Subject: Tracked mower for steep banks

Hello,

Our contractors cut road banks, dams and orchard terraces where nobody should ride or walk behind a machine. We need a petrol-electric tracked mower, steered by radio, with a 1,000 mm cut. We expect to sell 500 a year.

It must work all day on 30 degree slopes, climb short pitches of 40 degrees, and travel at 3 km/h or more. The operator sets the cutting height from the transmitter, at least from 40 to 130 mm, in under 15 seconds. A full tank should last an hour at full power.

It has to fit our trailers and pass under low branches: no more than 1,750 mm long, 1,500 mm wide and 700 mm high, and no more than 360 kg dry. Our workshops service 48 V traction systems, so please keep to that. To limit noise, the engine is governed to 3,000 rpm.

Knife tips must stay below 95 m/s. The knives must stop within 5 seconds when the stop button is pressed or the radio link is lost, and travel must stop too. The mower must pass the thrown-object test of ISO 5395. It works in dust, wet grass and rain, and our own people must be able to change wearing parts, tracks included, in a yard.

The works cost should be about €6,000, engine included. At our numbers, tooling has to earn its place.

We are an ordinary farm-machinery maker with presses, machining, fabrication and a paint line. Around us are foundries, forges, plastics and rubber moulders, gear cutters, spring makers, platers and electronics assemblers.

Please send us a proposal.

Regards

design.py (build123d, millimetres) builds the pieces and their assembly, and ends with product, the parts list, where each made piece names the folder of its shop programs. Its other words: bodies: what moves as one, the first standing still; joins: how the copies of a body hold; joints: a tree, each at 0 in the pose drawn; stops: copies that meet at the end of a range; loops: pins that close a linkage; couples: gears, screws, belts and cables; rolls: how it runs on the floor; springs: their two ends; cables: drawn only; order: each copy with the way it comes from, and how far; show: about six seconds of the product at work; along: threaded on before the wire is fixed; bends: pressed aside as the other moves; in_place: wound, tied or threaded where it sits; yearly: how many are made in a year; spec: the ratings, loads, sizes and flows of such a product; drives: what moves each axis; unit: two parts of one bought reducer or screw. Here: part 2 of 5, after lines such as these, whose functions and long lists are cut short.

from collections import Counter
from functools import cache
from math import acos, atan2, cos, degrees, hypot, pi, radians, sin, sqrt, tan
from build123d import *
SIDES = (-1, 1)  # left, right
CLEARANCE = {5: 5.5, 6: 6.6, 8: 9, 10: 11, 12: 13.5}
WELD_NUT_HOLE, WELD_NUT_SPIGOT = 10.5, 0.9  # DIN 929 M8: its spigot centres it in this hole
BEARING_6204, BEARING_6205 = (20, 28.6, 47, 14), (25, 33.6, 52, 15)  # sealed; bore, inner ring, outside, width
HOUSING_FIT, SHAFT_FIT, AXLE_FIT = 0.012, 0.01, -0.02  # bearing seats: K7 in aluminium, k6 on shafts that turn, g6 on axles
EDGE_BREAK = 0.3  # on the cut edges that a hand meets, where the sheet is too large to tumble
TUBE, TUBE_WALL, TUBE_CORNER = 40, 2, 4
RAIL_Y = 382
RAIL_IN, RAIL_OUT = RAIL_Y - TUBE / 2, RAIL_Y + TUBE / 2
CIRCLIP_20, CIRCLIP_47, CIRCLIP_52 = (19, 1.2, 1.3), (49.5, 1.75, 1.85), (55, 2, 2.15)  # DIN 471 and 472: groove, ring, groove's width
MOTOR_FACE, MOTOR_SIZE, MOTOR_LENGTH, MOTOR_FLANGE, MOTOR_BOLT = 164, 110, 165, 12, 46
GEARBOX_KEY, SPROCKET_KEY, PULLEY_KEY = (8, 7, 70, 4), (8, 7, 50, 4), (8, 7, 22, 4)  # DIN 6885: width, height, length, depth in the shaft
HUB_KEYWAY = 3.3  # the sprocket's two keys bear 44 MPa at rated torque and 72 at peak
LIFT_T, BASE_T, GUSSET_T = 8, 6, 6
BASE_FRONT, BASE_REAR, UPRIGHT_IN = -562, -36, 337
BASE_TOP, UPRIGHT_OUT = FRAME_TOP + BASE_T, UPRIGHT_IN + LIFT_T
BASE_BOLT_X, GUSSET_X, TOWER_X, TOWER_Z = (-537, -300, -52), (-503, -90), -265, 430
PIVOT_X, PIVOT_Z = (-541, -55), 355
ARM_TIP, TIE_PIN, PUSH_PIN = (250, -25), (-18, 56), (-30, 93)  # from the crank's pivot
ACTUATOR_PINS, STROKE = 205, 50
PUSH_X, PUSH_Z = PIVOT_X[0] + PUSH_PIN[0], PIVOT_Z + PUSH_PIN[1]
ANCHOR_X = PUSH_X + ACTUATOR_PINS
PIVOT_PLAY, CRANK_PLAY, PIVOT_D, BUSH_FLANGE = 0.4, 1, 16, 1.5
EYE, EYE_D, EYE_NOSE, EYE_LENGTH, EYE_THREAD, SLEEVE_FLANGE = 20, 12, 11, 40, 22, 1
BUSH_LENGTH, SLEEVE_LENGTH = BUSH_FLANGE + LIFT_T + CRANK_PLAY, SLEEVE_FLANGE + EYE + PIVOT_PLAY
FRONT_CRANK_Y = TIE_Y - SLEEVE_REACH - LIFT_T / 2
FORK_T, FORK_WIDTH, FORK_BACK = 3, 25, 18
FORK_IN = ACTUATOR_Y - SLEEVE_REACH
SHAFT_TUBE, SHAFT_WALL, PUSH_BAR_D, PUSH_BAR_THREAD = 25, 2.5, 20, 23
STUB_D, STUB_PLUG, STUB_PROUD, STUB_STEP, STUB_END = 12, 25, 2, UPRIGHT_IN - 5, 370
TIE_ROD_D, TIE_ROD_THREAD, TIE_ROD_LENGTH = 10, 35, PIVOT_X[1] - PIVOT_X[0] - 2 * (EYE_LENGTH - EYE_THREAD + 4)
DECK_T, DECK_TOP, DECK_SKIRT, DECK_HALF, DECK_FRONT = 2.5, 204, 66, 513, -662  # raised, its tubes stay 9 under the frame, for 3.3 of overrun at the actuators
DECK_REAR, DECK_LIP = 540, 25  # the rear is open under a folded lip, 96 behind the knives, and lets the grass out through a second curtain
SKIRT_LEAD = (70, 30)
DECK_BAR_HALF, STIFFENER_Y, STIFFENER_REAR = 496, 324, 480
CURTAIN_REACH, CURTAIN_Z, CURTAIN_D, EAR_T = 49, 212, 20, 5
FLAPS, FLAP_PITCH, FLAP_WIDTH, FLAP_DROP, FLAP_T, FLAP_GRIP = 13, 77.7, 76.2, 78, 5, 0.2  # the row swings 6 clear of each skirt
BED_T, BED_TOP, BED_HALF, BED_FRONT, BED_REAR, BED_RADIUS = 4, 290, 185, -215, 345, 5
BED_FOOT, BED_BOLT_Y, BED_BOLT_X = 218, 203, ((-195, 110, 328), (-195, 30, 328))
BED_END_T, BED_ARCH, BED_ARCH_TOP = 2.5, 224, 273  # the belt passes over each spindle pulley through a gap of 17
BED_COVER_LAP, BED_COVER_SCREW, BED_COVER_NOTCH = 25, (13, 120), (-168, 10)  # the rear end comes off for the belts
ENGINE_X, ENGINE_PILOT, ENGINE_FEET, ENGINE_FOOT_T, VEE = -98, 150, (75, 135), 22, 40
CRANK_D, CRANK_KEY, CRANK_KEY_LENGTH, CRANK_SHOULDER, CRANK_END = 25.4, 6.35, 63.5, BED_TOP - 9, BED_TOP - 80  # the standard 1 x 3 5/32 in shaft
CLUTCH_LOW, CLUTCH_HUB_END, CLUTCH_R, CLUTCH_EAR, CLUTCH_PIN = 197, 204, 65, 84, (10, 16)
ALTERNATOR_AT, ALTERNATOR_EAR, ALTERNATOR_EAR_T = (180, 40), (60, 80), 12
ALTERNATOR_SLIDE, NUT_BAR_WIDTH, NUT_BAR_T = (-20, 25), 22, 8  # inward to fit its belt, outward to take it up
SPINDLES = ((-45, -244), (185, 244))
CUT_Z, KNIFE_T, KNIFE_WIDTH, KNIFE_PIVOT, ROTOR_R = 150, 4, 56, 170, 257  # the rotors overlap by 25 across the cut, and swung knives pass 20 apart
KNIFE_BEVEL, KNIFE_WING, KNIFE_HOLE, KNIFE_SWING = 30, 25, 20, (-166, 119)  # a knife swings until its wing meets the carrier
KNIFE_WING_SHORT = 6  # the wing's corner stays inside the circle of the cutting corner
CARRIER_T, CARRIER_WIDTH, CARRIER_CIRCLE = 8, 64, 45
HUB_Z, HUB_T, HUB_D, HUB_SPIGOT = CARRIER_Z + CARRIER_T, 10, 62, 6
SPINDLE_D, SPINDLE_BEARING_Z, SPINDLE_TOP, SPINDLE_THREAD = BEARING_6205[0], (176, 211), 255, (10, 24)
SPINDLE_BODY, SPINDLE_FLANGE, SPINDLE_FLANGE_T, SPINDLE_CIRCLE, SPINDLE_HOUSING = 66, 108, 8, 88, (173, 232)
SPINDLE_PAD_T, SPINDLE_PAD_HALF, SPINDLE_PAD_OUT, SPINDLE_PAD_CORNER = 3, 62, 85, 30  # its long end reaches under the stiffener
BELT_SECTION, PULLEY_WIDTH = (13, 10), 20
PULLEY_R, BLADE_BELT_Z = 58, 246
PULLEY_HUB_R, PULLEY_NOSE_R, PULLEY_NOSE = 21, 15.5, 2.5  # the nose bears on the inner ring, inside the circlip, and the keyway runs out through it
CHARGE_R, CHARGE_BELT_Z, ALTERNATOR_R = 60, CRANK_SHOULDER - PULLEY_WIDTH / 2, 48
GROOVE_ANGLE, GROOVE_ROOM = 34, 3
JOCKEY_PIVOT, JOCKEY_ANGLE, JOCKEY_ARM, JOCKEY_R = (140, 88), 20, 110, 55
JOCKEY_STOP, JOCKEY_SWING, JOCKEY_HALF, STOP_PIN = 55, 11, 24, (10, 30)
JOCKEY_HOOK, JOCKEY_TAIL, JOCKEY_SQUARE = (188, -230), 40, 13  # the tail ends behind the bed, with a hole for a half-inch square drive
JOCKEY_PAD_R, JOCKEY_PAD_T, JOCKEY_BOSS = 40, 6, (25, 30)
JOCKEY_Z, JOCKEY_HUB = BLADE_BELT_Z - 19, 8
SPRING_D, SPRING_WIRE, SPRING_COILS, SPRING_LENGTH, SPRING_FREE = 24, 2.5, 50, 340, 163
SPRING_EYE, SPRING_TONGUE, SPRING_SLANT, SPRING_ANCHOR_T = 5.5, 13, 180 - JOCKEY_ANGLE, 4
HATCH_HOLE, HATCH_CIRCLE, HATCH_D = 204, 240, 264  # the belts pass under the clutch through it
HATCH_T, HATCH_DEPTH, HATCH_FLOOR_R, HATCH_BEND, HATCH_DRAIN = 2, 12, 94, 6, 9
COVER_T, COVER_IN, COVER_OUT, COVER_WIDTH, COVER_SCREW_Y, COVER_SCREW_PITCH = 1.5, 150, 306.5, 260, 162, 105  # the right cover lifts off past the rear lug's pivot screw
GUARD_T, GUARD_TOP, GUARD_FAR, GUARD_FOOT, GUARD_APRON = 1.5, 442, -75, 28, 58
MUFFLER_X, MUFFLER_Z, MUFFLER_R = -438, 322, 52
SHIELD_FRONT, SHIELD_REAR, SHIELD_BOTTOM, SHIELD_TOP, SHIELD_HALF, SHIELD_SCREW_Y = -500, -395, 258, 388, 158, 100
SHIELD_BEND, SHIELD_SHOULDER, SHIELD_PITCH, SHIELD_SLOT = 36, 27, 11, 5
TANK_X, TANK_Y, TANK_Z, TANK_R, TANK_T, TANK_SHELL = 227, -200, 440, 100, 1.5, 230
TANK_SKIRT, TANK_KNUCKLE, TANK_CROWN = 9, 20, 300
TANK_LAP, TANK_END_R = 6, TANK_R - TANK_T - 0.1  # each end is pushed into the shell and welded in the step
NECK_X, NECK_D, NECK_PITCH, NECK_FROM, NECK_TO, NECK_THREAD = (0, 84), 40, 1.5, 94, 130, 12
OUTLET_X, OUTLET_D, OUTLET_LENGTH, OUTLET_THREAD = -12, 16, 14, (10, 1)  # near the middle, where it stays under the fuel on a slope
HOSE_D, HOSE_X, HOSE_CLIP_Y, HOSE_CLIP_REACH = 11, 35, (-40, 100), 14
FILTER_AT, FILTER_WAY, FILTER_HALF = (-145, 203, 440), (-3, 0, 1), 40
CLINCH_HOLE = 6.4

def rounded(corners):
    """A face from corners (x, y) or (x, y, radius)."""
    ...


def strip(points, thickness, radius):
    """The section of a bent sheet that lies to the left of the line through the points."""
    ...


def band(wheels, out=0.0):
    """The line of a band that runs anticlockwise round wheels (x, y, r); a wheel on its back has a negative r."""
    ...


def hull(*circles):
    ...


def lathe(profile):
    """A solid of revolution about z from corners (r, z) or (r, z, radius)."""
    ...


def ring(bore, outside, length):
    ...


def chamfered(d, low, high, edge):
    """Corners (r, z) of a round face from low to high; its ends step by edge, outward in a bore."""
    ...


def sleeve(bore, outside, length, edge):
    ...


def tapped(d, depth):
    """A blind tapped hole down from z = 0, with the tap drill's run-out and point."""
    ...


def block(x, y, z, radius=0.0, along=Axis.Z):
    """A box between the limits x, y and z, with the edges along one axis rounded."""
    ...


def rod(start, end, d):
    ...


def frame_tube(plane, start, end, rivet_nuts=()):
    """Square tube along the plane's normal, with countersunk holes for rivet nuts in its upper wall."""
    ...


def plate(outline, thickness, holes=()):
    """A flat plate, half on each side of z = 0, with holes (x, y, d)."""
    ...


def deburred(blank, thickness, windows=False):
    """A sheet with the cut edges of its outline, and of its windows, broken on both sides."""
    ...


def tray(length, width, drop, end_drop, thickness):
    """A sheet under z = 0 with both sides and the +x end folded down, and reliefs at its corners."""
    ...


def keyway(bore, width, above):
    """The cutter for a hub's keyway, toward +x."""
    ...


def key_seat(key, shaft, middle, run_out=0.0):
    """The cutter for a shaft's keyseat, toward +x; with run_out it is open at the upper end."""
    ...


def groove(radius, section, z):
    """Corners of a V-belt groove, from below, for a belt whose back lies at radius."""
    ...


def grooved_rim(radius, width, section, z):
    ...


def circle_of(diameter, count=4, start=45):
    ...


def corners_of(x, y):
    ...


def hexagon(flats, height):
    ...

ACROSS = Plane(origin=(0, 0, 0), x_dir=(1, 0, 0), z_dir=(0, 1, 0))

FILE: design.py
def make_motor_rotor():
    with BuildPart() as part:
        add(lathe([(0, 42), (9, 42), (9.5, 41.5), (9.5, 3), (10.96, 3), (10.96, -20.2), (30.5, -20.2), (30.5, 25.2 - MOTOR_LENGTH), (10.96, 25.2 - MOTOR_LENGTH), (10.96, 11 - MOTOR_LENGTH), (0, 11 - MOTOR_LENGTH)]))
        add(block((0, 12), (-3, 3), (10, 38)))
    return part.part


# Deck lift

def lift_base_blank():
    with BuildSketch() as outline:
        with Locations(((BASE_FRONT + BASE_REAR) / 2, (UPRIGHT_IN + RAIL_OUT) / 2 - RAIL_Y - 3)):
            RectangleRounded(BASE_REAR - BASE_FRONT, RAIL_OUT - UPRIGHT_IN + 2, 3)
    return plate(outline.sketch, BASE_T, [(x, 0, CLEARANCE[8]) for x in BASE_BOLT_X])


def make_lift_base():
    return deburred(lift_base_blank(), BASE_T)


def lift_upright_blank():
    sill = PIVOT_Z - 12
    with BuildSketch() as outline:
        add(rounded([(BASE_FRONT + 2, BASE_TOP), (BASE_REAR - 1, BASE_TOP), (BASE_REAR - 1, PIVOT_Z + 18, 17), (-70, PIVOT_Z + 18, 15), (-78, sill, 4), (-198, sill, 6), (-208, 398, 80), (-268, 457, 90),
                     (-352, 476, 25), (ANCHOR_X - 15, PUSH_Z + 10, 13), (ANCHOR_X - 13, PUSH_Z - 14, 12), (-321, 408, 50), (-321, sill, 8), (-517, sill, 4), (-524, PIVOT_Z + 19, 16), (BASE_FRONT + 2, PIVOT_Z + 19, 18)]))
    return plate(outline.sketch, LIFT_T, [(PIVOT_X[0], PIVOT_Z, PIVOT_D), (PIVOT_X[1], PIVOT_Z, 10.5), (ANCHOR_X, PUSH_Z, 8.5)])


def make_lift_upright():
    return deburred(lift_upright_blank(), LIFT_T)


def gusset(height, top):
    foot = RAIL_OUT - UPRIGHT_OUT - 5
    return plate(rounded([(0, 0), (foot, 0), (foot, 8, 3), (top, height, 3), (0, height)]), GUSSET_T)


def make_gusset():
    return gusset(42, 18)


def make_tower_gusset():
    return gusset(TOWER_Z - BASE_TOP, 20)


def make_tower_rib():
    return plate(rounded([(0, 0), (0, 20), (-72, 8, 3), (-72, 0)]), GUSSET_T)


def crank_outline(top):
    with BuildSketch() as outline:
        add([hull((0, 0, 20), (*ARM_TIP, 16)), hull((0, 0, 20), top)])
        fillet(outline.vertices().sort_by_distance((15, 20))[0], 28)
    return outline.sketch


def front_crank_blank():
    return plate(crank_outline((*PUSH_PIN, 18)), LIFT_T, [(0, 0, SHAFT_TUBE - 2 * SHAFT_WALL + 0.2), (*ARM_TIP, PIVOT_D), (*TIE_PIN, 8.5), (*PUSH_PIN, PUSH_BAR_D + 0.2)])


def make_front_crank():
    return deburred(front_crank_blank(), LIFT_T)


def rear_crank_blank():
    return plate(crank_outline((*TIE_PIN, 14)), LIFT_T, [(0, 0, PIVOT_D), (*ARM_TIP, PIVOT_D), (*TIE_PIN, 8.5)])


def make_rear_crank():
    return deburred(rear_crank_blank(), LIFT_T)


SHAFT_HALF, PUSH_BAR_HALF = FRONT_CRANK_Y - LIFT_T / 2, FORK_IN - FORK_T
STUB_FACE = FRONT_CRANK_Y + LIFT_T / 2 + STUB_PROUD
STUB_R, STUB_SHOULDER, STUB_LENGTH = SHAFT_TUBE / 2 - SHAFT_WALL - 0.05, STUB_STEP - STUB_FACE, STUB_END - STUB_FACE
STUB_PROFILE = [(0, -STUB_PLUG), *chamfered(2 * STUB_R, -STUB_PLUG, STUB_SHOULDER, -1), (STUB_D / 2 - 0.1, STUB_SHOULDER), *chamfered(STUB_D - 0.2, 0, STUB_LENGTH, -1)[2:], (0, STUB_LENGTH)]
CRANK_BUSH_BACK, CRANK_BUSH_STEP = STUB_FACE + CRANK_PLAY - UPRIGHT_IN, STUB_STEP + CRANK_PLAY / 2 - UPRIGHT_IN
CRANK_BUSH_PROFILE = [(STUB_D / 2, CRANK_BUSH_STEP), (STUB_R + 0.3, CRANK_BUSH_STEP), *chamfered(2 * STUB_R + 0.6, CRANK_BUSH_STEP, CRANK_BUSH_BACK, 0.5)[2:], *chamfered(28, CRANK_BUSH_BACK, 0, -0.5)[:2], (14, 0),
                      (PIVOT_D / 2 + 0.04, 0), *chamfered(PIVOT_D + 0.08, 0, LIFT_T, -0.5)[2:], *chamfered(STUB_D, LIFT_T, 0, 0.3)[:2]]


def make_crank_tube():
    with BuildPart() as part:
        Cylinder(SHAFT_TUBE / 2, 2 * SHAFT_HALF)
        Hole(SHAFT_TUBE / 2 - SHAFT_WALL)
    return part.part


def make_push_bar():
    with BuildPart() as part:
        Cylinder(PUSH_BAR_D / 2, 2 * PUSH_BAR_HALF)
        with Locations(Pos(0, 0, PUSH_BAR_HALF), Pos(0, 0, -PUSH_BAR_HALF) * Rot(180, 0, 0)):
            add(tapped(8, PUSH_BAR_THREAD), mode=Mode.SUBTRACT)
    return part.part


def make_crank_stub():
    return lathe(STUB_PROFILE)


def make_crank_bush():
    return lathe(CRANK_BUSH_PROFILE)


def make_actuator_fork():
    """The pin's axis is y."""
    half, nose = SLEEVE_LENGTH / 2 + FORK_T, FORK_WIDTH / 2
    with BuildPart() as part:
        extrude(strip([(nose, half), (-FORK_BACK, half), (-FORK_BACK, -half), (nose, -half)], FORK_T, FORK_T), amount=nose, both=True)
        with BuildSketch(Plane.XZ):
            with Locations((-FORK_BACK, 0)):
                SlotCenterToCenter(2 * FORK_BACK, FORK_WIDTH)
            Circle(4.25, mode=Mode.SUBTRACT)
        extrude(amount=half, both=True, mode=Mode.INTERSECT)
    return part.part


def flanged_bush(bore, body, flange, flange_t, length):
    return [(bore / 2, 0), *chamfered(flange, 0, flange_t, -0.2), (body / 2, flange_t), *chamfered(body, 0, length, -0.3)[2:], *chamfered(bore, length, 0, 0.2)[:2]]


PIVOT_BUSH = flanged_bush(10.2, PIVOT_D - 0.1, 24, BUSH_FLANGE, BUSH_LENGTH)
EYE_SLEEVE = flanged_bush(8.2, EYE_D - 0.1, 18, SLEEVE_FLANGE, SLEEVE_LENGTH)
KNIFE_BUSH_LENGTH = 3 + KNIFE_T + PIVOT_PLAY
KNIFE_BUSH = flanged_bush(12.2, KNIFE_HOLE - 0.4, 32, 3, KNIFE_BUSH_LENGTH)


def make_pivot_bush():
    return lathe(PIVOT_BUSH)


def make_eye_sleeve():
    return lathe(EYE_SLEEVE)


def make_tie_eye():
    """The pin's axis is y, and the rod enters from +x."""
    with BuildPart() as part:
        add(block((-EYE_NOSE, EYE_LENGTH), (-EYE / 2, EYE / 2), (-EYE / 2, EYE / 2)))
        add(rod((0, -EYE, 0), (0, EYE, 0), EYE_D), mode=Mode.SUBTRACT)
        with Locations(Plane.YZ.offset(EYE_LENGTH)):
            add(tapped(TIE_ROD_D, EYE_THREAD), mode=Mode.SUBTRACT)
    return part.part


def make_tie_rod():
    with BuildPart() as part:
        Cylinder(TIE_ROD_D / 2, TIE_ROD_LENGTH, rotation=(0, 90, 0))
        chamfer(part.edges().filter_by(GeomType.CIRCLE), 0.8)
    return part.part


def make_actuator():
    """From its rear pin toward -x: eye, gear case, motor above and tube below."""
    nose = STROKE + 15 - ACTUATOR_PINS
    with BuildPart() as part:
        add([block(x, (-20, 20), (-20, 68), 14, Axis.X) for x in ((-54, -46), (-45, -17))] + [block((-46, -45), (-19.2, 19.2), (-19.2, 67.2), 13, Axis.X)])
        extrude(Plane.XZ * rounded([(-18, -11), (11, -11, 10.5), (11, 11, 10.5), (-18, 11)]), amount=EYE / 2, both=True)
        with Locations(Plane((-54, 0, 46), z_dir=(-1, 0, 0))):
            add(lathe([(0, 0), (19.5, 0), (19.5, 98, 4), (8, 98), (7, 104), (0, 104)]))
        extrude(Plane.YZ.offset(nose + 8) * hull((0, 0, 15), (0, -8, 13)), amount=-62 - nose)
        extrude(Plane.YZ.offset(nose) * hull((0, 0, 17), (0, -8, 15)), amount=8)
        add([rod((0, -EYE, 0), (0, EYE, 0), EYE_D), rod((nose, 0, 0), (-25, 0, 0), 20.1)], mode=Mode.SUBTRACT)
        add([rod((nose, y, z), (nose + 1.5, y, z), 4) for y, z in circle_of(27)] + [rod((-152, side * 12, 46), (-150.5, side * 12, 46), 5) for side in SIDES], mode=Mode.SUBTRACT)
    return part.part


def make_actuator_rod():
    with BuildPart() as part:
        add([rod((4, 0, 0), (125, 0, 0), 19.98), rod((0, -EYE / 2, 0), (0, EYE / 2, 0), 22)])
        add(rod((0, -EYE, 0), (0, EYE, 0), EYE_D), mode=Mode.SUBTRACT)
    return part.part


def make_cable_clip():
    with BuildPart() as part:
        add([block((-8, 8), (-8, 8), (0, 2), 2), block((-2.5, 2.5), (-6, 6), (2, 10), 2.5, Axis.X)])
        add(rod((-5, 0, 5.5), (5, 0, 5.5), 5.4), mode=Mode.SUBTRACT)
    return part.part


# Deck and cutter

JOCKEY = Pos(*JOCKEY_PIVOT, 0) * Rot(0, 0, JOCKEY_ANGLE)
HOOK = Pos(*JOCKEY_HOOK, 0) * Rot(0, 0, SPRING_SLANT)
HATCH_BOLTS = [(ENGINE_X + x, y) for x, y in circle_of(HATCH_CIRCLE)]
JOCKEY_AT = tuple((JOCKEY * Pos(-JOCKEY_ARM, 0)).position)[:2]
SPINDLE_BOLTS = [(x + u, y + v) for x, y in SPINDLES for u, v in circle_of(SPINDLE_CIRCLE)]
BED_BOLTS = [(x, side * BED_BOLT_Y) for side, row in zip(SIDES, BED_BOLT_X) for x in row]
ENGINE_BOLTS = [(ENGINE_X + x, y) for x, y in corners_of(*ENGINE_FEET)]
ALTERNATOR_BOLTS = [(ALTERNATOR_AT[0] + x, ALTERNATOR_AT[1] + y) for x, y in corners_of(*ALTERNATOR_EAR)]
COVER_SCREWS = [(x + k * COVER_SCREW_PITCH, side * COVER_SCREW_Y) for side, (x, _) in zip(SIDES, SPINDLES) for k in (-1, 0, 1)]
GUARD_SCREWS = [(SPINDLES[1][0] + k * COVER_SCREW_PITCH, GUARD_FAR - 16) for k in SIDES]
BED_COVER_SCREWS = [(BED_REAR - BED_COVER_SCREW[0], side * BED_COVER_SCREW[1]) for side in SIDES]
HOSE_SCREWS = [(HOSE_X + HOSE_CLIP_REACH, y) for y in HOSE_CLIP_Y]
BED_SCREWS = COVER_SCREWS + GUARD_SCREWS + BED_COVER_SCREWS + HOSE_SCREWS
STIFFENER_ENDS = (DECK_FRONT + TUBE, STIFFENER_REAR)


def deck_blank():
    """Its top face is z = 0; the skirts slope up at both ends, to ride over stones."""
    with BuildPart() as part:
        with Locations((DECK_FRONT, 0)):
            add(tray(DECK_REAR - DECK_FRONT, 2 * DECK_HALF, DECK_SKIRT, DECK_LIP, DECK_T))
        with BuildSketch(Plane.XZ):
            for end, way in ((DECK_FRONT, 1), (DECK_REAR, -1)):
                add(rounded([(end, -DECK_SKIRT), (end + way * SKIRT_LEAD[0], -DECK_SKIRT), (end, SKIRT_LEAD[1] - DECK_SKIRT)]))
        extrude(amount=DECK_HALF, both=True, mode=Mode.SUBTRACT)
        for places, d in ((SPINDLES, SPINDLE_BODY + 0.4), (SPINDLE_BOLTS, CLEARANCE[8]), (BED_BOLTS + HATCH_BOLTS, WELD_NUT_HOLE), ([JOCKEY_PIVOT], 10.5), ([(ENGINE_X, 0)], HATCH_HOLE)):
            with Locations(*places):
                Hole(d / 2, depth=2 * DECK_T)
    return part.part


def make_deck():
    return deburred(deck_blank(), DECK_T)


HATCH_LINE = [(0, -HATCH_DEPTH), (HATCH_FLOOR_R, -HATCH_DEPTH), (HATCH_FLOOR_R + HATCH_DEPTH, 0), (HATCH_D / 2, 0)]


def hatch_section():
    return strip(HATCH_LINE[::-1], HATCH_T, HATCH_BEND)


def make_deck_hatch():
    """A shallow pan under the clutch, drained at its middle; its flange lies against the deck at z = 0."""
    with BuildPart() as part:
        revolve(Plane.XZ * hatch_section(), Axis.Z)
        with Locations(*circle_of(HATCH_CIRCLE)):
            Hole(CLEARANCE[8] / 2, depth=HATCH_T)
        with Locations((0, 0, -HATCH_DEPTH)):
            Hole(HATCH_DRAIN / 2, depth=HATCH_T)
    return part.part


def make_clutch_pin():
    with BuildPart() as part:
        Cylinder(CLUTCH_PIN[0] / 2, CLUTCH_PIN[1], align=(Align.CENTER, Align.CENTER, Align.MIN))
    return part.part


def make_deck_bar():
    return frame_tube(ACROSS, -DECK_BAR_HALF, DECK_BAR_HALF)


def make_deck_stiffener():
    return frame_tube(Plane.YZ, *STIFFENER_ENDS)


def make_spindle_pad():
    """It is welded under the deck, and carries the belt's pull from the housing to the stiffener; its origin is on the spindle's axis."""
    with BuildSketch() as outline:
        with Locations((0, (SPINDLE_PAD_OUT - SPINDLE_PAD_HALF) / 2)):
            RectangleRounded(2 * SPINDLE_PAD_HALF, SPINDLE_PAD_HALF + SPINDLE_PAD_OUT, SPINDLE_PAD_CORNER)
    return plate(outline.sketch, SPINDLE_PAD_T, [(0, 0, SPINDLE_BODY + 2), *[(x, y, CLEARANCE[8]) for x, y in circle_of(SPINDLE_CIRCLE)]])


def make_deck_lug():
    foot = DECK_TOP + TUBE - PIVOT_Z - ARM_TIP[1]
    return plate(rounded([(-35, foot), (35, foot), (13, 15, 15), (-13, 15, 15)]), LIFT_T, [(0, 0, 10.5)])


def make_curtain_ear():
    """Its origin is on the curtain rod's axis."""
    return plate(rounded([(-17, -17, 16), (46, -44, 25), (104, -44, 4), (104, -14, 4), (46, -14, 20), (14, 17, 20), (-17, 17, 16)]), EAR_T, [(0, 0, CURTAIN_D + 0.4)])


CURTAIN_HALF = DECK_HALF + EAR_T + 0.2


def make_curtain_rod():
    with BuildPart() as part:
        Cylinder(CURTAIN_D / 2, 2 * CURTAIN_HALF)
        Hole(CURTAIN_D / 2 - 2)
    return part.part


def make_curtain_cap():
    r = CURTAIN_D / 2 - 2 + 0.03
    return lathe([(0, -12), (r - 0.6, -12), (r, -11), (r, 0), (15, 0), (15, 5, 2.5), (0, 5)])


def make_flap():
    """A loop that grips the rod along z, and a tongue toward -y."""
    with BuildPart() as part:
        with BuildSketch() as section:
            Circle(CURTAIN_D / 2 + FLAP_T)
            Polygon((-FLAP_T / 2 - 1, 0), (-FLAP_T / 2, -FLAP_DROP), (FLAP_T / 2, -FLAP_DROP), (FLAP_T / 2 + 1, 0), align=None)
            fillet(section.vertices().filter_by_position(Axis.Y, -20, -10), 4)
            Circle(CURTAIN_D / 2 - FLAP_GRIP, mode=Mode.SUBTRACT)
        extrude(amount=FLAP_WIDTH / 2, both=True)
    return part.part


def engine_bed_blank():
    """Its top face is z = 0."""
    foot = DECK_TOP + BED_T - BED_TOP
    half = [(BED_FOOT, foot), (BED_HALF, foot), (BED_HALF, 0)]
    with BuildPart() as part:
        extrude(Plane.YZ.offset(BED_FRONT) * strip(half + [(-y, z) for y, z in half[::-1]], BED_T, BED_RADIUS), amount=BED_REAR - BED_FRONT)
        for side, (x, _) in zip(SIDES, SPINDLES):
            add(block((x - BED_ARCH / 2, x + BED_ARCH / 2), sorted((side * (BED_HALF - 10), side * (BED_FOOT + 10))), (2 * foot, BED_ARCH_TOP - BED_TOP), 12, Axis.Y), mode=Mode.SUBTRACT)
        with BuildSketch(Plane.XY.offset(-BED_T)):
            for places, width in (([ALTERNATOR_AT], 2 * ALTERNATOR_R + 8), (ALTERNATOR_BOLTS, CLEARANCE[8])):
                with Locations(*[(x + sum(ALTERNATOR_SLIDE) / 2, y) for x, y in places]):
                    SlotCenterToCenter(ALTERNATOR_SLIDE[1] - ALTERNATOR_SLIDE[0], width)
            for places, d in (([(ENGINE_X, 0)], ENGINE_PILOT + 0.5), (ENGINE_BOLTS, CLEARANCE[10]), (BED_SCREWS, CLINCH_HOLE)):
                with Locations(*places):
                    Circle(d / 2)
        extrude(amount=BED_T, mode=Mode.SUBTRACT)
        with Locations(*[(x, y, foot) for x, y in BED_BOLTS]):
            Hole(CLEARANCE[8] / 2, depth=BED_T)
    return part.part


def make_engine_bed():
    return deburred(engine_bed_blank(), BED_T)


def make_bed_end():
    half, height = BED_HALF - BED_T - 0.1, BED_TOP - BED_T - DECK_TOP
    return plate(rounded([(-half, 1), (half, 1), (half, height, BED_RADIUS + 1), (-half, height, BED_RADIUS + 1)]), BED_END_T)


def bed_cover_blank():
    """It lies on the bed at z = 0 and shuts its rear end at x = 0; the jockey's tail swings in the notch."""
    drop, back = DECK_TOP + 1 - BED_TOP, 2 * COVER_T
    with BuildPart() as part:
        extrude(Plane.XZ * strip([(back, drop), (back, COVER_T), (-BED_COVER_LAP, COVER_T)], COVER_T, COVER_T), amount=BED_HALF, both=True)
        add(block((0, 2 * back), BED_COVER_NOTCH, (2 * drop, JOCKEY_Z + LIFT_T - BED_TOP), 4, Axis.X), mode=Mode.SUBTRACT)
        with Locations(*[(x - BED_REAR, y) for x, y in BED_COVER_SCREWS]):
            Hole(3, depth=5)
    return part.part


def make_bed_cover():
    return deburred(bed_cover_blank(), COVER_T)


def make_nut_bar():
    """It slides under a pair of the bed's slots, and takes two of the alternator's bolts."""
    with BuildSketch() as outline:
        SlotCenterToCenter(2 * ALTERNATOR_EAR[0], NUT_BAR_WIDTH)
    return plate(outline.sketch, NUT_BAR_T, [(side * ALTERNATOR_EAR[0], 0, 8) for side in SIDES])


def belt_cover_blank():
    """It lies on the bed at z = 0 and reaches outward along +x."""
    top = BED_TOP + COVER_T
    with BuildPart() as part:
        with Locations((COVER_IN, 0, COVER_T)):
            add(tray(COVER_OUT - COVER_IN, COVER_WIDTH, top - DECK_TOP - BED_T - BED_RADIUS, top - DECK_TOP - TUBE - 1, COVER_T))
        for side in SIDES:
            add(block((0, BED_HALF + 1), sorted((side * (COVER_WIDTH / 2 - 3 * COVER_T), side * COVER_WIDTH)), (-100, 10)), mode=Mode.SUBTRACT)
        with Locations(*[(COVER_SCREW_Y, k * COVER_SCREW_PITCH) for k in (-1, 0, 1)]):
            Hole(3, depth=5)
    return part.part


def make_belt_cover():
    return deburred(belt_cover_blank(), COVER_T)


def alternator_guard_blank(broken=False):
    """It stands on the bed at z = 0; one foot lies on the belt cover."""
    near, top, middle = COVER_IN + 2, GUARD_TOP - BED_TOP, SPINDLES[1][0]
    line = [(near + GUARD_FOOT - 2, COVER_T + GUARD_T), (near, COVER_T + GUARD_T), (near, top - 22), (near - 22, top), (GUARD_FAR, top), (GUARD_FAR, GUARD_T), (GUARD_FAR - GUARD_FOOT, GUARD_T)]
    with BuildPart() as hood:
        extrude(Plane.YZ * strip(line, GUARD_T, GUARD_T), amount=COVER_WIDTH / 2, both=True)
        with BuildSketch(Plane.XZ.offset(-near)):
            for z, angle in ((96, 62), (44, 118)):
                with Locations((0, z)), GridLocations(13, 1, 17, 1):
                    SlotOverall(46, 5, rotation=angle)
        extrude(amount=GUARD_T, mode=Mode.SUBTRACT)
    with BuildPart() as apron:
        fold = strip([(0, top), (-COVER_WIDTH / 2 - 2 * GUARD_T, top), (-COVER_WIDTH / 2 - 2 * GUARD_T, top - GUARD_APRON)], GUARD_T, GUARD_T)
        extrude(Plane.XZ.offset(-GUARD_FAR - 6) * fold, amount=GUARD_FAR + 34 - near)
        wing = rounded([(near - 30, top - 4 * GUARD_T), (near - 21, top - 4 * GUARD_T), (near - 2, top - 25), (near - 2, top - GUARD_APRON), (near - 30, top - GUARD_APRON)])
        extrude(Plane.YZ.offset(-COVER_WIDTH / 2 - 2 * GUARD_T) * wing, amount=GUARD_T)
    with BuildPart() as part:
        for panel in (hood.part, apron.part):
            add(deburred(panel, GUARD_T, windows=True) if broken else panel)
        with Locations(*[(x - middle, y) for x, y in COVER_SCREWS[3:] + GUARD_SCREWS]):
            Hole(3, depth=5)
    return part.part


def make_alternator_guard():
    return alternator_guard_blank(broken=True)


SHIELD_LINE = [(x - MUFFLER_X, z - MUFFLER_Z) for x, z in (
    (SHIELD_REAR, SHIELD_TOP), (SHIELD_FRONT + SHIELD_SHOULDER, SHIELD_TOP), (SHIELD_FRONT, SHIELD_TOP - SHIELD_SHOULDER), (SHIELD_FRONT, SHIELD_BOTTOM))]


def muffler_shield_blank(edge=0.0):
    """Its origin is on the muffler's axis. Its shoulder is rolled in two bends, each with a row of slots; the upper row is broken in the middle."""
    (rear, top), (knee, _), (front, brow), (_, low) = SHIELD_LINE
    outside = SHIELD_BEND + GUARD_T
    setback = outside * tan(radians(45 / 2))
    with BuildPart() as sheet:
        extrude(Plane.XZ * strip(SHIELD_LINE, GUARD_T, SHIELD_BEND), amount=SHIELD_HALF, both=True)
        with BuildSketch(Plane.YZ.offset(front)):
            with Locations((0, low + 24)), GridLocations(SHIELD_PITCH, 1, 27, 1):
                SlotOverall(32, SHIELD_SLOT, rotation=90)
            with Locations(*[(side * SHIELD_SCREW_Y, 0) for side in SIDES]):
                Circle(CLEARANCE[6] / 2)
        extrude(amount=GUARD_T, mode=Mode.SUBTRACT)
        with BuildSketch(Plane.XY.offset(top)):
            with Locations((rear - 32, 0)), GridLocations(1, SHIELD_PITCH, 1, 27):
                SlotOverall(46, SHIELD_SLOT)
        extrude(amount=-GUARD_T, mode=Mode.SUBTRACT)
    with BuildPart() as slot:
        half, flare, below, above = SHIELD_SLOT / 2, edge + GUARD_T, SHIELD_BEND - GUARD_T, outside + GUARD_T
        flank = [(below, half + flare), (SHIELD_BEND + edge, half), (outside - edge, half), (above, half + flare)] if edge else [(below, half), (above, half)]
        section = Plane.XZ * rounded(flank + [(r, -z) for r, z in flank[::-1]])
        revolve(section, Axis.Z, 45)
        for root, mouth in ((SHIELD_BEND + edge, below), (outside - edge, above)) if edge else ():
            ramp = extrude(rounded([(root, 0), (mouth, -flare), (mouth, 0)]), amount=SHIELD_SLOT, both=True, mode=Mode.PRIVATE)
            end = ramp & extrude(section, amount=SHIELD_SLOT, both=True, mode=Mode.PRIVATE)
            add([end, Rot(0, 0, 45) * Rot(180, 0, 0) * end])
    with BuildPart() as part:
        add(deburred(sheet.part, GUARD_T, windows=True) if edge else sheet.part)
        for x, z, start, gap in ((knee + setback, top - outside, 90, 2), (front + outside, brow - setback, 135, 0)):
            add([Pos(x, k * SHIELD_PITCH, z) * Rot(90, 0, start) * slot.part for k in range(-13, 14) if abs(k) >= gap], mode=Mode.SUBTRACT)
    return part.part


def make_muffler_shield():
    return muffler_shield_blank(EDGE_BREAK)


def make_shield_end():
    """It is welded inside the shield; its notch passes the tail pipe."""
    (rear, top), (knee, _), (front, brow), (_, low) = SHIELD_LINE
    mitre = GUARD_T * tan(radians(45 / 2))
    with BuildSketch() as outline:
        add(rounded([(rear, top - GUARD_T), (knee + mitre, top - GUARD_T, SHIELD_BEND), (front + GUARD_T, brow - mitre, SHIELD_BEND), (front + GUARD_T, low), (rear, low, 6)]))
        add(hull((0, -14, 19), (rear, -14, 19)), mode=Mode.SUBTRACT)
        with Locations((front + 22, low + 26), (front + 34, top - 34)), GridLocations(SHIELD_PITCH, SHIELD_PITCH, 2, 3):
            Circle(3, mode=Mode.SUBTRACT)
    return plate(outline.sketch, GUARD_T)


SPINDLE_SEAT, SPINDLE_CLIP = (BEARING_6205[2] - HOUSING_FIT) / 2, SPINDLE_BEARING_Z[1] + BEARING_6205[3]
SPINDLE_BORE = [(SPINDLE_SEAT + 0.8, SPINDLE_HOUSING[1]), (SPINDLE_SEAT, SPINDLE_HOUSING[1] - 0.8), (SPINDLE_SEAT, SPINDLE_BEARING_Z[0]), (21, SPINDLE_BEARING_Z[0]), (21, SPINDLE_HOUSING[0])]
SPINDLE_OUTSIDE = [*chamfered(SPINDLE_BODY, SPINDLE_HOUSING[0], DECK_TOP, -1)[:2], (SPINDLE_BODY / 2, DECK_TOP), *chamfered(SPINDLE_FLANGE, DECK_TOP, DECK_TOP + SPINDLE_FLANGE_T, -0.5),
                   (SPINDLE_BODY / 2, DECK_TOP + SPINDLE_FLANGE_T), *chamfered(SPINDLE_BODY, DECK_TOP, SPINDLE_HOUSING[1], -1)[2:]]

SPINDLE_PROFILE = [(0, HUB_Z - HUB_SPIGOT), *chamfered(SPINDLE_D - 0.1, HUB_Z - HUB_SPIGOT, HUB_Z, -0.5)[:2], (SPINDLE_D / 2 - 0.05, HUB_Z), *chamfered(HUB_D, HUB_Z, HUB_Z + HUB_T, -0.5),
                   (16, HUB_Z + HUB_T), (16, SPINDLE_BEARING_Z[0]), ((SPINDLE_D + SHAFT_FIT) / 2, SPINDLE_BEARING_Z[0]), *chamfered(SPINDLE_D + SHAFT_FIT, HUB_Z, SPINDLE_TOP, -0.8)[2:], (0, SPINDLE_TOP)]
PULLEY_KEY_AT = SPINDLE_TOP - 3 - PULLEY_KEY[2] / 2
SPINDLE_SEATS = [(PULLEY_KEY, SPINDLE_D, PULLEY_KEY_AT, 0)]
SPINDLE_GAP = SPINDLE_BEARING_Z[1] - SPINDLE_BEARING_Z[0] - BEARING_6205[3]
SPINDLE_SPACER = sleeve(SPINDLE_D + 0.2, 32, SPINDLE_GAP, 0.4)
PULLEY_TOP = BLADE_BELT_Z + PULLEY_WIDTH / 2
PULLEY_PROFILE = [(SPINDLE_D / 2 + 0.02, SPINDLE_CLIP), *chamfered(2 * PULLEY_NOSE_R, SPINDLE_CLIP, PULLEY_TOP, -0.2)[:2], (PULLEY_NOSE_R, SPINDLE_CLIP + PULLEY_NOSE),
                  *chamfered(2 * PULLEY_HUB_R, SPINDLE_CLIP + PULLEY_NOSE, PULLEY_TOP, -0.5)[:2], (PULLEY_HUB_R, PULLEY_TOP - PULLEY_WIDTH), *grooved_rim(PULLEY_R, PULLEY_WIDTH, BELT_SECTION, BLADE_BELT_Z),
                  *chamfered(SPINDLE_D + 0.04, PULLEY_TOP, SPINDLE_CLIP, 0.5)[:2]]
CHARGE_PROFILE = [(CRANK_D / 2 + 0.02, -PULLEY_WIDTH / 2), *grooved_rim(CHARGE_R, PULLEY_WIDTH, BELT_SECTION, 0), *chamfered(CRANK_D + 0.04, PULLEY_WIDTH / 2, 0, 0.5)[:2]]


def make_spindle_housing():
    with BuildPart() as part:
        add(lathe(SPINDLE_BORE + SPINDLE_OUTSIDE))
        with Locations((0, 0, SPINDLE_CLIP)):
            add(ring(40, CIRCLIP_52[0], CIRCLIP_52[2]), mode=Mode.SUBTRACT)
        with Locations(*[(x, y, DECK_TOP) for x, y in circle_of(SPINDLE_CIRCLE)]):
            Hole(CLEARANCE[8] / 2, depth=2 * SPINDLE_FLANGE_T)
    return part.part


def make_spindle():
    with BuildPart() as part:
        add(lathe(SPINDLE_PROFILE))
        add(key_seat(*SPINDLE_SEATS[0]), mode=Mode.SUBTRACT)
        add([rod((x, y, HUB_Z), (x, y, HUB_Z + HUB_T), 8) for x, y in circle_of(CARRIER_CIRCLE)], mode=Mode.SUBTRACT)
        with Locations((0, 0, SPINDLE_TOP)):
            add(tapped(*SPINDLE_THREAD), mode=Mode.SUBTRACT)
    return part.part


def make_spindle_spacer():
    return lathe(SPINDLE_SPACER)


def make_spindle_pulley():
    with BuildPart() as part:
        add(lathe(PULLEY_PROFILE))
        add(keyway(SPINDLE_D, PULLEY_KEY[0], HUB_KEYWAY), mode=Mode.SUBTRACT)
    return part.part


def make_charge_pulley():
    with BuildPart() as part:
        add(lathe(CHARGE_PROFILE))
        add(keyway(CRANK_D, CRANK_KEY, 3), mode=Mode.SUBTRACT)
    return part.part


def carrier_blank():
    end = CARRIER_WIDTH / 2 - 8
    with BuildSketch() as outline:
        add([hull((0, 0, CARRIER_WIDTH / 2 + 4), (side * KNIFE_PIVOT, 0, end)) for side in SIDES])
    return plate(outline.sketch, CARRIER_T, [(0, 0, 25.2), *[(x, y, 8.5) for x, y in circle_of(CARRIER_CIRCLE)], *[(side * KNIFE_PIVOT, 0, 12.5) for side in SIDES]])


def make_carrier():
    return deburred(carrier_blank(), CARRIER_T)


KNIFE_TIP = round(sqrt(ROTOR_R ** 2 - (KNIFE_WIDTH / 2) ** 2)) - KNIFE_PIVOT
KNIFE_EDGE_FROM, KNIFE_WING_FROM, KNIFE_FOLD = 26, 50, 14


def knife_blank():
    """It turns about z and cuts toward -y; the lift wing rises behind its tip."""
    half = KNIFE_WIDTH / 2
    with BuildPart() as part:
        with BuildSketch():
            add(rounded([(-half, -half, half - 1), (KNIFE_TIP, -half), (KNIFE_TIP, KNIFE_FOLD - 6), (KNIFE_WING_FROM, KNIFE_FOLD - 6, 4), (20, half, 20), (-half, half, half - 1)]))
            Circle(KNIFE_HOLE / 2, mode=Mode.SUBTRACT)
        extrude(amount=KNIFE_T)
        wing = strip([(0, 0), (KNIFE_FOLD + 2, 0), (KNIFE_FOLD + 2 + 24 * cos(radians(KNIFE_WING)), 24 * sin(radians(KNIFE_WING)))], KNIFE_T, 8)
        extrude(Plane.YZ.offset(KNIFE_WING_FROM + 4) * wing, amount=KNIFE_TIP - KNIFE_WING_SHORT - KNIFE_WING_FROM - 4)
    return part.part


def make_knife():
    half, run = KNIFE_WIDTH / 2, (KNIFE_T + 1) / tan(radians(KNIFE_BEVEL))
    with BuildPart() as part:
        add(knife_blank())
        bevel = rounded([(-half, 0), (run - half, KNIFE_T + 1), (-half, KNIFE_T + 1)])
        extrude(Plane.YZ.offset(KNIFE_EDGE_FROM) * bevel, amount=KNIFE_TIP, mode=Mode.SUBTRACT)
    return part.part


def make_knife_bush():
    return lathe(KNIFE_BUSH)


def v_belt(wheels, section):
    line = band(wheels)
    width, depth = section
    inner = width / 2 - depth * tan(radians(GROOVE_ANGLE / 2))
    with BuildPart() as part:
        sweep(Plane(line @ 0, x_dir=(0, 0, 1), z_dir=line % 0) * rounded([(-width / 2, 0), (width / 2, 0), (inner, -depth), (-inner, -depth)]), line)
    return part.part


def make_blade_belt():
    return v_belt([(ENGINE_X, 0, PULLEY_R), *[(x, y, PULLEY_R) for x, y in SPINDLES], (*JOCKEY_AT, -JOCKEY_R)], BELT_SECTION)


def make_charge_belt():
    return v_belt([(ENGINE_X, 0, CHARGE_R), (*ALTERNATOR_AT, ALTERNATOR_R)], BELT_SECTION)


def make_jockey_arm():
    """It turns about its origin; the stop pin stands in its slot, and the spring's loop passes through the tongue on its tail."""
    tail = tuple((HOOK * Pos(0, JOCKEY_TAIL)).position)[:2]
    slot = 2 * JOCKEY_STOP * sin(radians(JOCKEY_SWING)) + STOP_PIN[0]
    with BuildSketch() as outline:
        add([hull((0, 0, JOCKEY_HALF), (-JOCKEY_STOP - 16, 0, JOCKEY_HALF), (-JOCKEY_ARM, 0, 14)), hull((0, 0, JOCKEY_HALF - 6), (*tail, 15))])
        with Locations(HOOK * Pos(0, JOCKEY_TAIL / 2)):
            SlotCenterToCenter(JOCKEY_TAIL + 3, SPRING_TONGUE, rotation=90)
        with Locations(HOOK * Pos(0, JOCKEY_TAIL)):
            RectangleRounded(JOCKEY_SQUARE, JOCKEY_SQUARE, 0.5, mode=Mode.SUBTRACT)
        with Locations((0.5 - JOCKEY_STOP, 0)):
            RectangleRounded(STOP_PIN[0] + 2, slot, 4, mode=Mode.SUBTRACT)
    return plate(outline.sketch, LIFT_T, [(0, 0, JOCKEY_BOSS[0] + 0.3), (-JOCKEY_ARM, 0, 8), (*JOCKEY_HOOK, SPRING_EYE)])


JOCKEY_BUSH_LENGTH = BUSH_FLANGE + JOCKEY_BOSS[1] + PIVOT_PLAY
JOCKEY_BUSH = flanged_bush(10.2, PIVOT_D - 0.1, 24, BUSH_FLANGE, JOCKEY_BUSH_LENGTH)


def make_jockey_boss():
    return ring(PIVOT_D, *JOCKEY_BOSS)


def make_jockey_bush():
    return lathe(JOCKEY_BUSH)


def make_jockey_pad():
    """It spreads the pivot's load into the deck, and places the stop pin."""
    return plate(hull((0, 0, JOCKEY_PAD_R), (-JOCKEY_STOP, 0, 18)), JOCKEY_PAD_T, [(0, 0, 10.5), (-JOCKEY_STOP, 0, STOP_PIN[0] + 0.2)])


def make_stop_pin():
    with BuildPart() as part:
        Cylinder(STOP_PIN[0] / 2, STOP_PIN[1], align=(Align.CENTER, Align.CENTER, Align.MIN))
    return part.part


SPRING_END = (JOCKEY * HOOK * Pos(0, -SPRING_LENGTH)).position


def make_spring_anchor():
    """It stands out from the right stiffener; the spring's loop passes through its eye at the origin."""
    root, half = STIFFENER_Y - TUBE / 2 - SPRING_END.Y, SPRING_TONGUE / 2
    outline = rounded([(-half, -8, 6), (half, -8, 6), (half, 6, 4), (18, root), (-18, root), (-half, 6, 4)])
    return plate(outline, SPRING_ANCHOR_T, [(0, 0, SPRING_EYE)])


def make_jockey_spring():
    return ring(SPRING_D - 2 * SPRING_WIRE, SPRING_D, SPRING_LENGTH)


def make_jockey_hub():
    low = JOCKEY_Z + LIFT_T / 2 - BLADE_BELT_Z
    return lathe([(4.1, low), (10, low), (10, -6), (13, -6), (13, 6), (10, 6), (10, JOCKEY_HUB), (4.1, JOCKEY_HUB)])


def make_jockey_pulley():
    r = JOCKEY_R
    return lathe([(10.5, -8), (10.5, -6.1), (13.05, -6.1), (13.05, 6.1), (10.5, 6.1), (10.5, 8), (22, 8), (23, 1.5), (r - 2, 1.5), (r - 2, 11.5), (r + 6, 11.5), (r + 6, 10), (r, 10), (r, -10), (r + 6, -10),
                  (r + 6, -11.5), (r - 2, -11.5), (r - 2, -1.5), (23, -1.5), (22, -8)])


ARMATURE_TOP, FIELD_TOP = BLADE_BELT_Z - PULLEY_WIDTH / 2 - 4, CLUTCH_LOW + 16


def make_clutch():
    """Hub, rotor, armature and pulley of the blade clutch, with the pulley toward the engine."""
    top = CRANK_SHOULDER - PULLEY_WIDTH
    with BuildPart() as part:
        add(lathe([(CRANK_D / 2, CLUTCH_HUB_END), (20, CLUTCH_HUB_END), (20, FIELD_TOP + 0.3), (CLUTCH_R, FIELD_TOP + 0.3), (CLUTCH_R, ARMATURE_TOP), (40, ARMATURE_TOP), (40, PULLEY_TOP - PULLEY_WIDTH),
                   *grooved_rim(PULLEY_R, PULLEY_WIDTH, BELT_SECTION, BLADE_BELT_Z), (20, PULLEY_TOP), (20, top), (CRANK_D / 2, top)]))
        add(keyway(CRANK_D, CRANK_KEY, 3), mode=Mode.SUBTRACT)
    return part.part


def make_clutch_field():
    """The coil on its bearing, and the brake ring that springs press the armature against; the fork toward -x takes the stop pin."""
    posts, ring_z = circle_of(2 * CLUTCH_R + 12, 3, 0), ARMATURE_TOP + 0.3
    with BuildPart() as part:
        add(lathe([(24, CLUTCH_LOW), (CLUTCH_R - 3, CLUTCH_LOW, 3), (CLUTCH_R - 3, FIELD_TOP), (20.04, FIELD_TOP), (20.04, CLUTCH_HUB_END + 1), (24, CLUTCH_HUB_END + 1)]))
        with BuildSketch(Plane.XY.offset(CLUTCH_LOW + 2)):
            add([hull((0, 0, 40), (x, y, 7)) for x, y in posts] + [hull((0, 0, 30), (4 - CLUTCH_EAR, 0, 12))])
            with Locations((-CLUTCH_EAR - 10, 0)):
                SlotCenterToCenter(22, CLUTCH_PIN[0] + 1.5, mode=Mode.SUBTRACT)
            Circle(30, mode=Mode.SUBTRACT)
        extrude(amount=3)
        add([rod((x, y, CLUTCH_LOW + 2), (x, y, ring_z), 8) for x, y in posts] + [Pos(0, 0, ring_z) * ring(2 * CLUTCH_R - 20, 2 * CLUTCH_R + 22, 2)])
    return part.part


def make_alternator():
    """It stands on z = 0, and slides in the bed's slots to tension its belt."""
    with BuildPart() as part:
        with BuildSketch():
            add([hull((0, 0, 50), (x, y, 20)) for x, y in corners_of(*ALTERNATOR_EAR)])
            with Locations(*corners_of(*ALTERNATOR_EAR)):
                Circle(CLEARANCE[8] / 2, mode=Mode.SUBTRACT)
        extrude(amount=ALTERNATOR_EAR_T)
        add(lathe([(0, 0), (72, 0), (72, 122, 10), (30, 122), (28, 130), (0, 130)]))
        with PolarLocations(0, 24, 7.5):
            add(block((70, 80), (-2, 2), (24, 108)))
        add([rod((0, 0, 0), (0, 0, 120), 20), rod((0, 0, 20), (0, 0, 100), 100)], mode=Mode.SUBTRACT)
    return part.part


def make_alternator_rotor():
    z = CHARGE_BELT_Z - BED_TOP
    return lathe([(0, z - 10), (ALTERNATOR_R, z - 10), *groove(ALTERNATOR_R, BELT_SECTION, z), (ALTERNATOR_R, z + 10), (9.96, z + 10), (9.96, 20.2), (49.5, 20.2), (49.5, 99.8), (9.96, 99.8), (9.96, 118), (0, 118)])


# The engine, a bought vertical-shaft V-twin; its origin is on the crankshaft, in the mounting face

BANKS = [Rot(0, 0, 180 + side * VEE) for side in (1, -1)]
SHROUD_LOW, SHROUD_TOP, FAN_TOP = 172, 282, 286
OIL_FILLER = (96, -114, 226)
PUMP = Plane((-193, 145, 232), x_dir=(-0.8, -0.64, 0), z_dir=(-0.64, 0.8, 0)).location  # on the shroud's slanted flank
PUMP_INLET, PUMP_OUTLET, PUMP_BOLT, SHROUD_BOLT = (-48, -26, 18), (30, -42, 18), 37, (-48, 148, 182)


@cache
def make_crankcase():
    with BuildPart() as bank:
        add(block((60, 236), (-50, 50), (70, SHROUD_LOW), 10, Axis.X))
        add([block((90, 226), (-62, 62), (64, SHROUD_LOW), 14, Axis.X), block((120, 226), (-65, 65), (146, 150)), block((229, 232), (-61, 61), (64, SHROUD_LOW), 12, Axis.X)])
        add(block((236, 252), (-54, 54), (62, 170), 14, Axis.X))
        extrude(Plane.YZ.offset(252) * rounded([(-49, 66, 20), (49, 66, 20), (49, 166, 20), (-49, 166, 20)]), amount=42, taper=10)
        add([block((270, 290), (-47, 47), (z, z + 3)) for z in range(90, 150, 13)] + [block((266, 270), (-48, 48), (90, 145)), block((294, 295.5), (-26, 26), (88, 144), 8, Axis.X)])
        add([rod((252, y, z + 116), (260, y, z + 116), 10) for y, z in corners_of(45, 45)])
    with BuildPart() as part:
        add([block((-100, 116), (-116, 116), (0, SHROUD_LOW), 55), block((-106, 122), (-122, 122), (42, 54), 60), rod((0, 0, -3), (0, 0, 0), ENGINE_PILOT)])
        with BuildSketch():
            add([hull((x, y, 14), (0.7 * x, 0.7 * y, 22)) for x, y in corners_of(*ENGINE_FEET)])
            with Locations(*corners_of(*ENGINE_FEET)):
                Circle(5, mode=Mode.SUBTRACT)
        extrude(amount=ENGINE_FOOT_T)
        with Locations(*BANKS):
            add(bank.part)
        add([rod((6, -100, 102), (6, -126, 102), 78), block((46, 84), (-140, -95), (122, 168)), block((-262, -200), (-34, 34), (104, 128), 6), block((-210, -90), (-30, 30), (104, 160))])
        add([block((x, x + 3), (-150, -140), (122, 168)) for x in range(46, 84, 7)] + [rod((*OIL_FILLER[:2], 48), OIL_FILLER, 20), block((58, 72), (-140, -136), (104, 184), 6, Axis.Y)])
        add([block((x, x + 4), (-121, -110), (54, 168)) for x in (-42, -14, 26)] + [block((-42, 46), (-121, -110), (148, 152)), rod((-22, -110, 22), (-22, -128, 22), 24)])
        with Locations(Plane((-22, -128, 22), z_dir=(0, -1, 0))):
            add(hexagon(17, 8))
        with BuildSketch(BANKS[0] * Plane.XY.offset(168)):
            add(hull((246, 18, 9), (280, -20, 14)))
            with Locations((280, -20)):
                Circle(7, mode=Mode.SUBTRACT)
        extrude(amount=3)
        add(rod((0, 0, -3), (0, 0, SHROUD_LOW), 35.08), mode=Mode.SUBTRACT)
    return part.part


@cache
def make_shroud():
    with BuildPart() as part:
        extrude(Plane.XY.offset(SHROUD_LOW) * hull((0, 0, 132), (-150, 122, 45), (-200, 95, 35), (-200, -95, 35), (-150, -122, 45)), amount=SHROUD_TOP - SHROUD_LOW)
        fillet(part.faces().sort_by(Axis.Z)[-1].edges(), 16)
        add(lathe([(0, SHROUD_TOP - 20), (131, SHROUD_TOP - 20), (126, FAN_TOP), (0, FAN_TOP)]))
        with BuildSketch(Plane.XY.offset(SHROUD_TOP)):
            for side in SIDES:
                for x, y in ((-122, 62), (-106, 86), (-86, 106)):
                    add(hull((x, side * y, 3), (x - 58, side * (y + 26), 3)))
            add(rounded([(-132, -26, 4), (-132, 26, 4), (-176, 52, 4), (-176, -52, 4)]))
        extrude(amount=3)
        add(block((-330, -196), (-128, 128), (190, 252), 46))
        cover = block((-334, -192), (-132, 132), (252, 294), 50)
        add(cover.fillet(14, cover.faces().sort_by(Axis.Z)[-1].edges()))
        add(block((-278, -218), (-44, 44), (292.5, 294), 6), mode=Mode.SUBTRACT)
        for side in SIDES:
            x, y, z = SHROUD_BOLT
            add([rod((x, side * 130, z), (x, side * y, z), 18), rod((-70, side * 149.5, 228), (24, side * 129, 260), 6)])
            add([rod((-262, side * 78, 294), (-262, side * 78, 299), 32), block((-275, -249), (side * 78 - 4, side * 78 + 4), (299, 311), 3)])
        add([rod((0, 0, SHROUD_LOW), (0, 0, 250), 216), rod((0, 0, FAN_TOP - 15), (0, 0, FAN_TOP), 210)], mode=Mode.SUBTRACT)
        with BuildSketch(Plane.XY.offset(FAN_TOP - 15)):
            for r in range(99, 25, -9):
                Circle(r)
                Circle(r - 3.5, mode=Mode.SUBTRACT)
            with PolarLocations(60, 12):
                Rectangle(88, 4)
            Circle(20)
            with PolarLocations(78, 4, 60):
                Circle(8)
        extrude(amount=20)
        with Locations((0, 0, FAN_TOP + 5)), PolarLocations(78, 4, 60):
            add(hexagon(8, 3))
    return part.part


def make_fan_ring():
    return lathe([(106, FAN_TOP), (124, FAN_TOP), (121, FAN_TOP + 9, 4), (108, FAN_TOP + 9, 3)])


def make_crankshaft():
    end, shoulder = CRANK_END - BED_TOP, CRANK_SHOULDER - BED_TOP
    with BuildPart() as part:
        add(lathe([(5.555, end), (CRANK_D / 2 - 0.8, end), (CRANK_D / 2, end + 0.8), (CRANK_D / 2, shoulder), (17.5, shoulder), (17.5, SHROUD_LOW + 0.2), (30, SHROUD_LOW + 0.2), (30, 182),
                   (102, 182), (102, 240), (0, 240), (0, end + 34), (5.555, end + 34)]))
        add(block((CRANK_D / 2 - 3.6, 20), (-CRANK_KEY / 2, CRANK_KEY / 2), (end + 3, end + 3 + CRANK_KEY_LENGTH)), mode=Mode.SUBTRACT)
    return part.part


def fitting(*solids):
    """A part of the engine, trimmed to the crankcase and shroud that carry it."""
    with BuildPart() as part:
        add(list(solids))
        add([make_crankcase(), make_shroud()], mode=Mode.SUBTRACT)
    return part.part.solids().sort_by(SortBy.VOLUME)[-1]


def make_oil_filter():
    return fitting(Plane((6, -126, 102), z_dir=(0, -1, 0)) * lathe([(0, 0), (35, 0), (35, 6), (33, 7), (33, 62, 9), (0, 62)]))


def make_starter():
    return fitting(rod((22, 150, 56), (22, 150, SHROUD_LOW), 64), block((0, 44), (116, 140), (130, SHROUD_LOW)))


def make_intake():
    return fitting(rod((-286, -12, 122), (-286, -12, 190), 62), block((-290, -255), (-66, 76), (128, 170), 8), rod((-268, 40, 106), (-268, 40, 128), 40), rod((-296, 64, 150), (-270, 64, 150), 24))


def make_plug_cap(side):
    bank = BANKS[side > 0]
    return fitting(bank * rod((196, -side * 62, 96), (196, -side * 90, 96), 28), bank * rod((196, -side * 76, 96), (196, -side * 76, 140), 14), bank * rod((196, -side * 76, 140), (196, -side * 76, SHROUD_LOW), 8))


def make_pump_bracket():
    outline = rounded([(-62, -46, 6), (30, -46, 6), (14, 50, 5), (-14, 50, 5)])
    return fitting(PUMP * (extrude(Plane.XY.offset(-2) * outline, amount=10) - extrude(Plane.XY.offset(4) * offset(outline, -2), amount=4)))


def make_fuel_pump():
    """Its foot stands in the bracket at z = 4."""
    with BuildPart() as part:
        add([block((-8, 8), (-PUMP_BOLT - 6, PUMP_BOLT + 8), (4, 12), 7), rod((0, 0, 9), (0, 0, 30), 60), rod((0, 0, 30), (0, 0, 33), 48)])
        add([rod((0, 0, barb[2]), barb, 12) for barb in (PUMP_INLET, PUMP_OUTLET)] + [block((-18, 18), (y - 1, y + 1), (33, 34.5)) for y in (-10, 0, 10)])
    return part.part


def make_engine_screw():
    """The flanged head of one of the engine's own screws."""
    with BuildPart() as part:
        add([rod((0, 0, 0), (0, 0, 1.2), 13), hexagon(8, 6)])
    return part.part


def make_fuel_filter():
    """Along z. It hangs in the fuel line, with a hose clipped on the barb at each end."""
    return lathe([(0, -FILTER_HALF), (3.7, -FILTER_HALF), (3.7, -20), (15, -19, 3), (17, 10), (19, 10), (19, 16, 1.5), (3.7, 19), (3.7, FILTER_HALF), (0, FILTER_HALF)])


def make_hose_clip():
    """It lies on z = 0 with its screw at the origin; the hose runs along y."""
    with BuildPart() as part:
        add([block((-HOSE_CLIP_REACH, 5), (-6, 6), (0, COVER_T)), rod((-HOSE_CLIP_REACH, -6, HOSE_D / 2 + 2), (-HOSE_CLIP_REACH, 6, HOSE_D / 2 + 2), HOSE_D + 3.6)])
        add([rod((-HOSE_CLIP_REACH, -6, HOSE_D / 2 + 2), (-HOSE_CLIP_REACH, 6, HOSE_D / 2 + 2), HOSE_D), rod((0, 0, 0), (0, 0, COVER_T), CLEARANCE[5])], mode=Mode.SUBTRACT)
    return part.part


def make_dipstick():
    return Pos(*OIL_FILLER) * lathe([(0, 0), (16, 0), (16, 18, 4), (0, 18)])


def make_muffler():
    x, z = MUFFLER_X - ENGINE_X, MUFFLER_Z - BED_TOP
    front = SHIELD_FRONT + GUARD_T - ENGINE_X
    can = Plane((x, 0, z), z_dir=(0, 1, 0)) * lathe([(0, -145), (MUFFLER_R, -145, 10), (MUFFLER_R, 145, 10), (0, 145)])
    pipes = [rod((x + 30, side * 122, z + 8), (-178, side * 135, z + 8), 30) for side in SIDES] + [rod((-190, side * 135, z - 9), (-190, side * 135, 80), 36) for side in SIDES]
    with BuildPart() as part:
        add(fitting(can, *pipes, rod((x, 140, z - 14), (x, 178, z - 14), 32), *[rod((x, side * SHIELD_SCREW_Y, z), (front, side * SHIELD_SCREW_Y, z), 16) for side in SIDES]))
        add([rod((front, side * SHIELD_SCREW_Y, z), (front + 14, side * SHIELD_SCREW_Y, z), 6) for side in SIDES] + [rod((x, 150, z - 14), (x, 178, z - 14), 28)], mode=Mode.SUBTRACT)
    return part.part


# Fuel tank; its axis is x

TANK_SEAM, NECK_HOLE, OUTLET_HOLE = 0.6, NECK_D + 0.4, OUTLET_D + 0.3


def tank_shell_blank():
    with BuildPart() as part:
        with BuildSketch(Plane.YZ):
            Circle(TANK_R)
            Circle(TANK_R - TANK_T, mode=Mode.SUBTRACT)
            with Locations((TANK_R, 0)):
                Rectangle(10, TANK_SEAM, mode=Mode.SUBTRACT)
        extrude(amount=TANK_SHELL / 2, both=True)
        add([rod((x, 0, 0), (x, 0, 2 * TANK_R), NECK_HOLE) for x in NECK_X] + [rod((OUTLET_X, 0, 0), (OUTLET_X, 0, -2 * TANK_R), OUTLET_HOLE)], mode=Mode.SUBTRACT)
    return part.part


def make_tank_shell():
    return deburred(tank_shell_blank(), TANK_T)


DISH_FLAT = TANK_R / 4 + 1
DISH_ANGLE = acos((TANK_END_R - TANK_KNUCKLE - DISH_FLAT) / (TANK_CROWN - TANK_KNUCKLE))
DISH_DEPTH = TANK_CROWN - (TANK_CROWN - TANK_KNUCKLE) * sin(DISH_ANGLE)


def dish(inset):
    """One face of the tank's end, as (r, z): flat, crown, knuckle and skirt."""
    tangent = (DISH_FLAT + (TANK_CROWN - inset) * cos(DISH_ANGLE), TANK_CROWN - (TANK_CROWN - inset) * sin(DISH_ANGLE))
    with BuildLine(mode=Mode.PRIVATE) as line:
        Line((0, inset), (DISH_FLAT, inset))
        crown = TangentArc((DISH_FLAT, inset), tangent, tangent=(1, 0))
        TangentArc(tangent, (TANK_END_R - inset, DISH_DEPTH), tangent=crown % 1)
        Line((TANK_END_R - inset, DISH_DEPTH), (TANK_END_R - inset, DISH_DEPTH + TANK_SKIRT + TANK_LAP))
    return line.wire()


def make_tank_end():
    """It is open toward +z."""
    outside, inside = dish(0), dish(TANK_T)
    with BuildPart() as part:
        with BuildSketch(Plane.XZ):
            with BuildLine():
                add([outside, inside])
                Line(outside @ 0, inside @ 0)
                Line(outside @ 1, inside @ 1)
            make_face()
        revolve(axis=Axis.Z)
    return part.part


NECK_BORE, NECK_RELIEF = NECK_D - 7, (NECK_TO - NECK_THREAD - 3, NECK_TO - NECK_THREAD, NECK_D - 2.4)
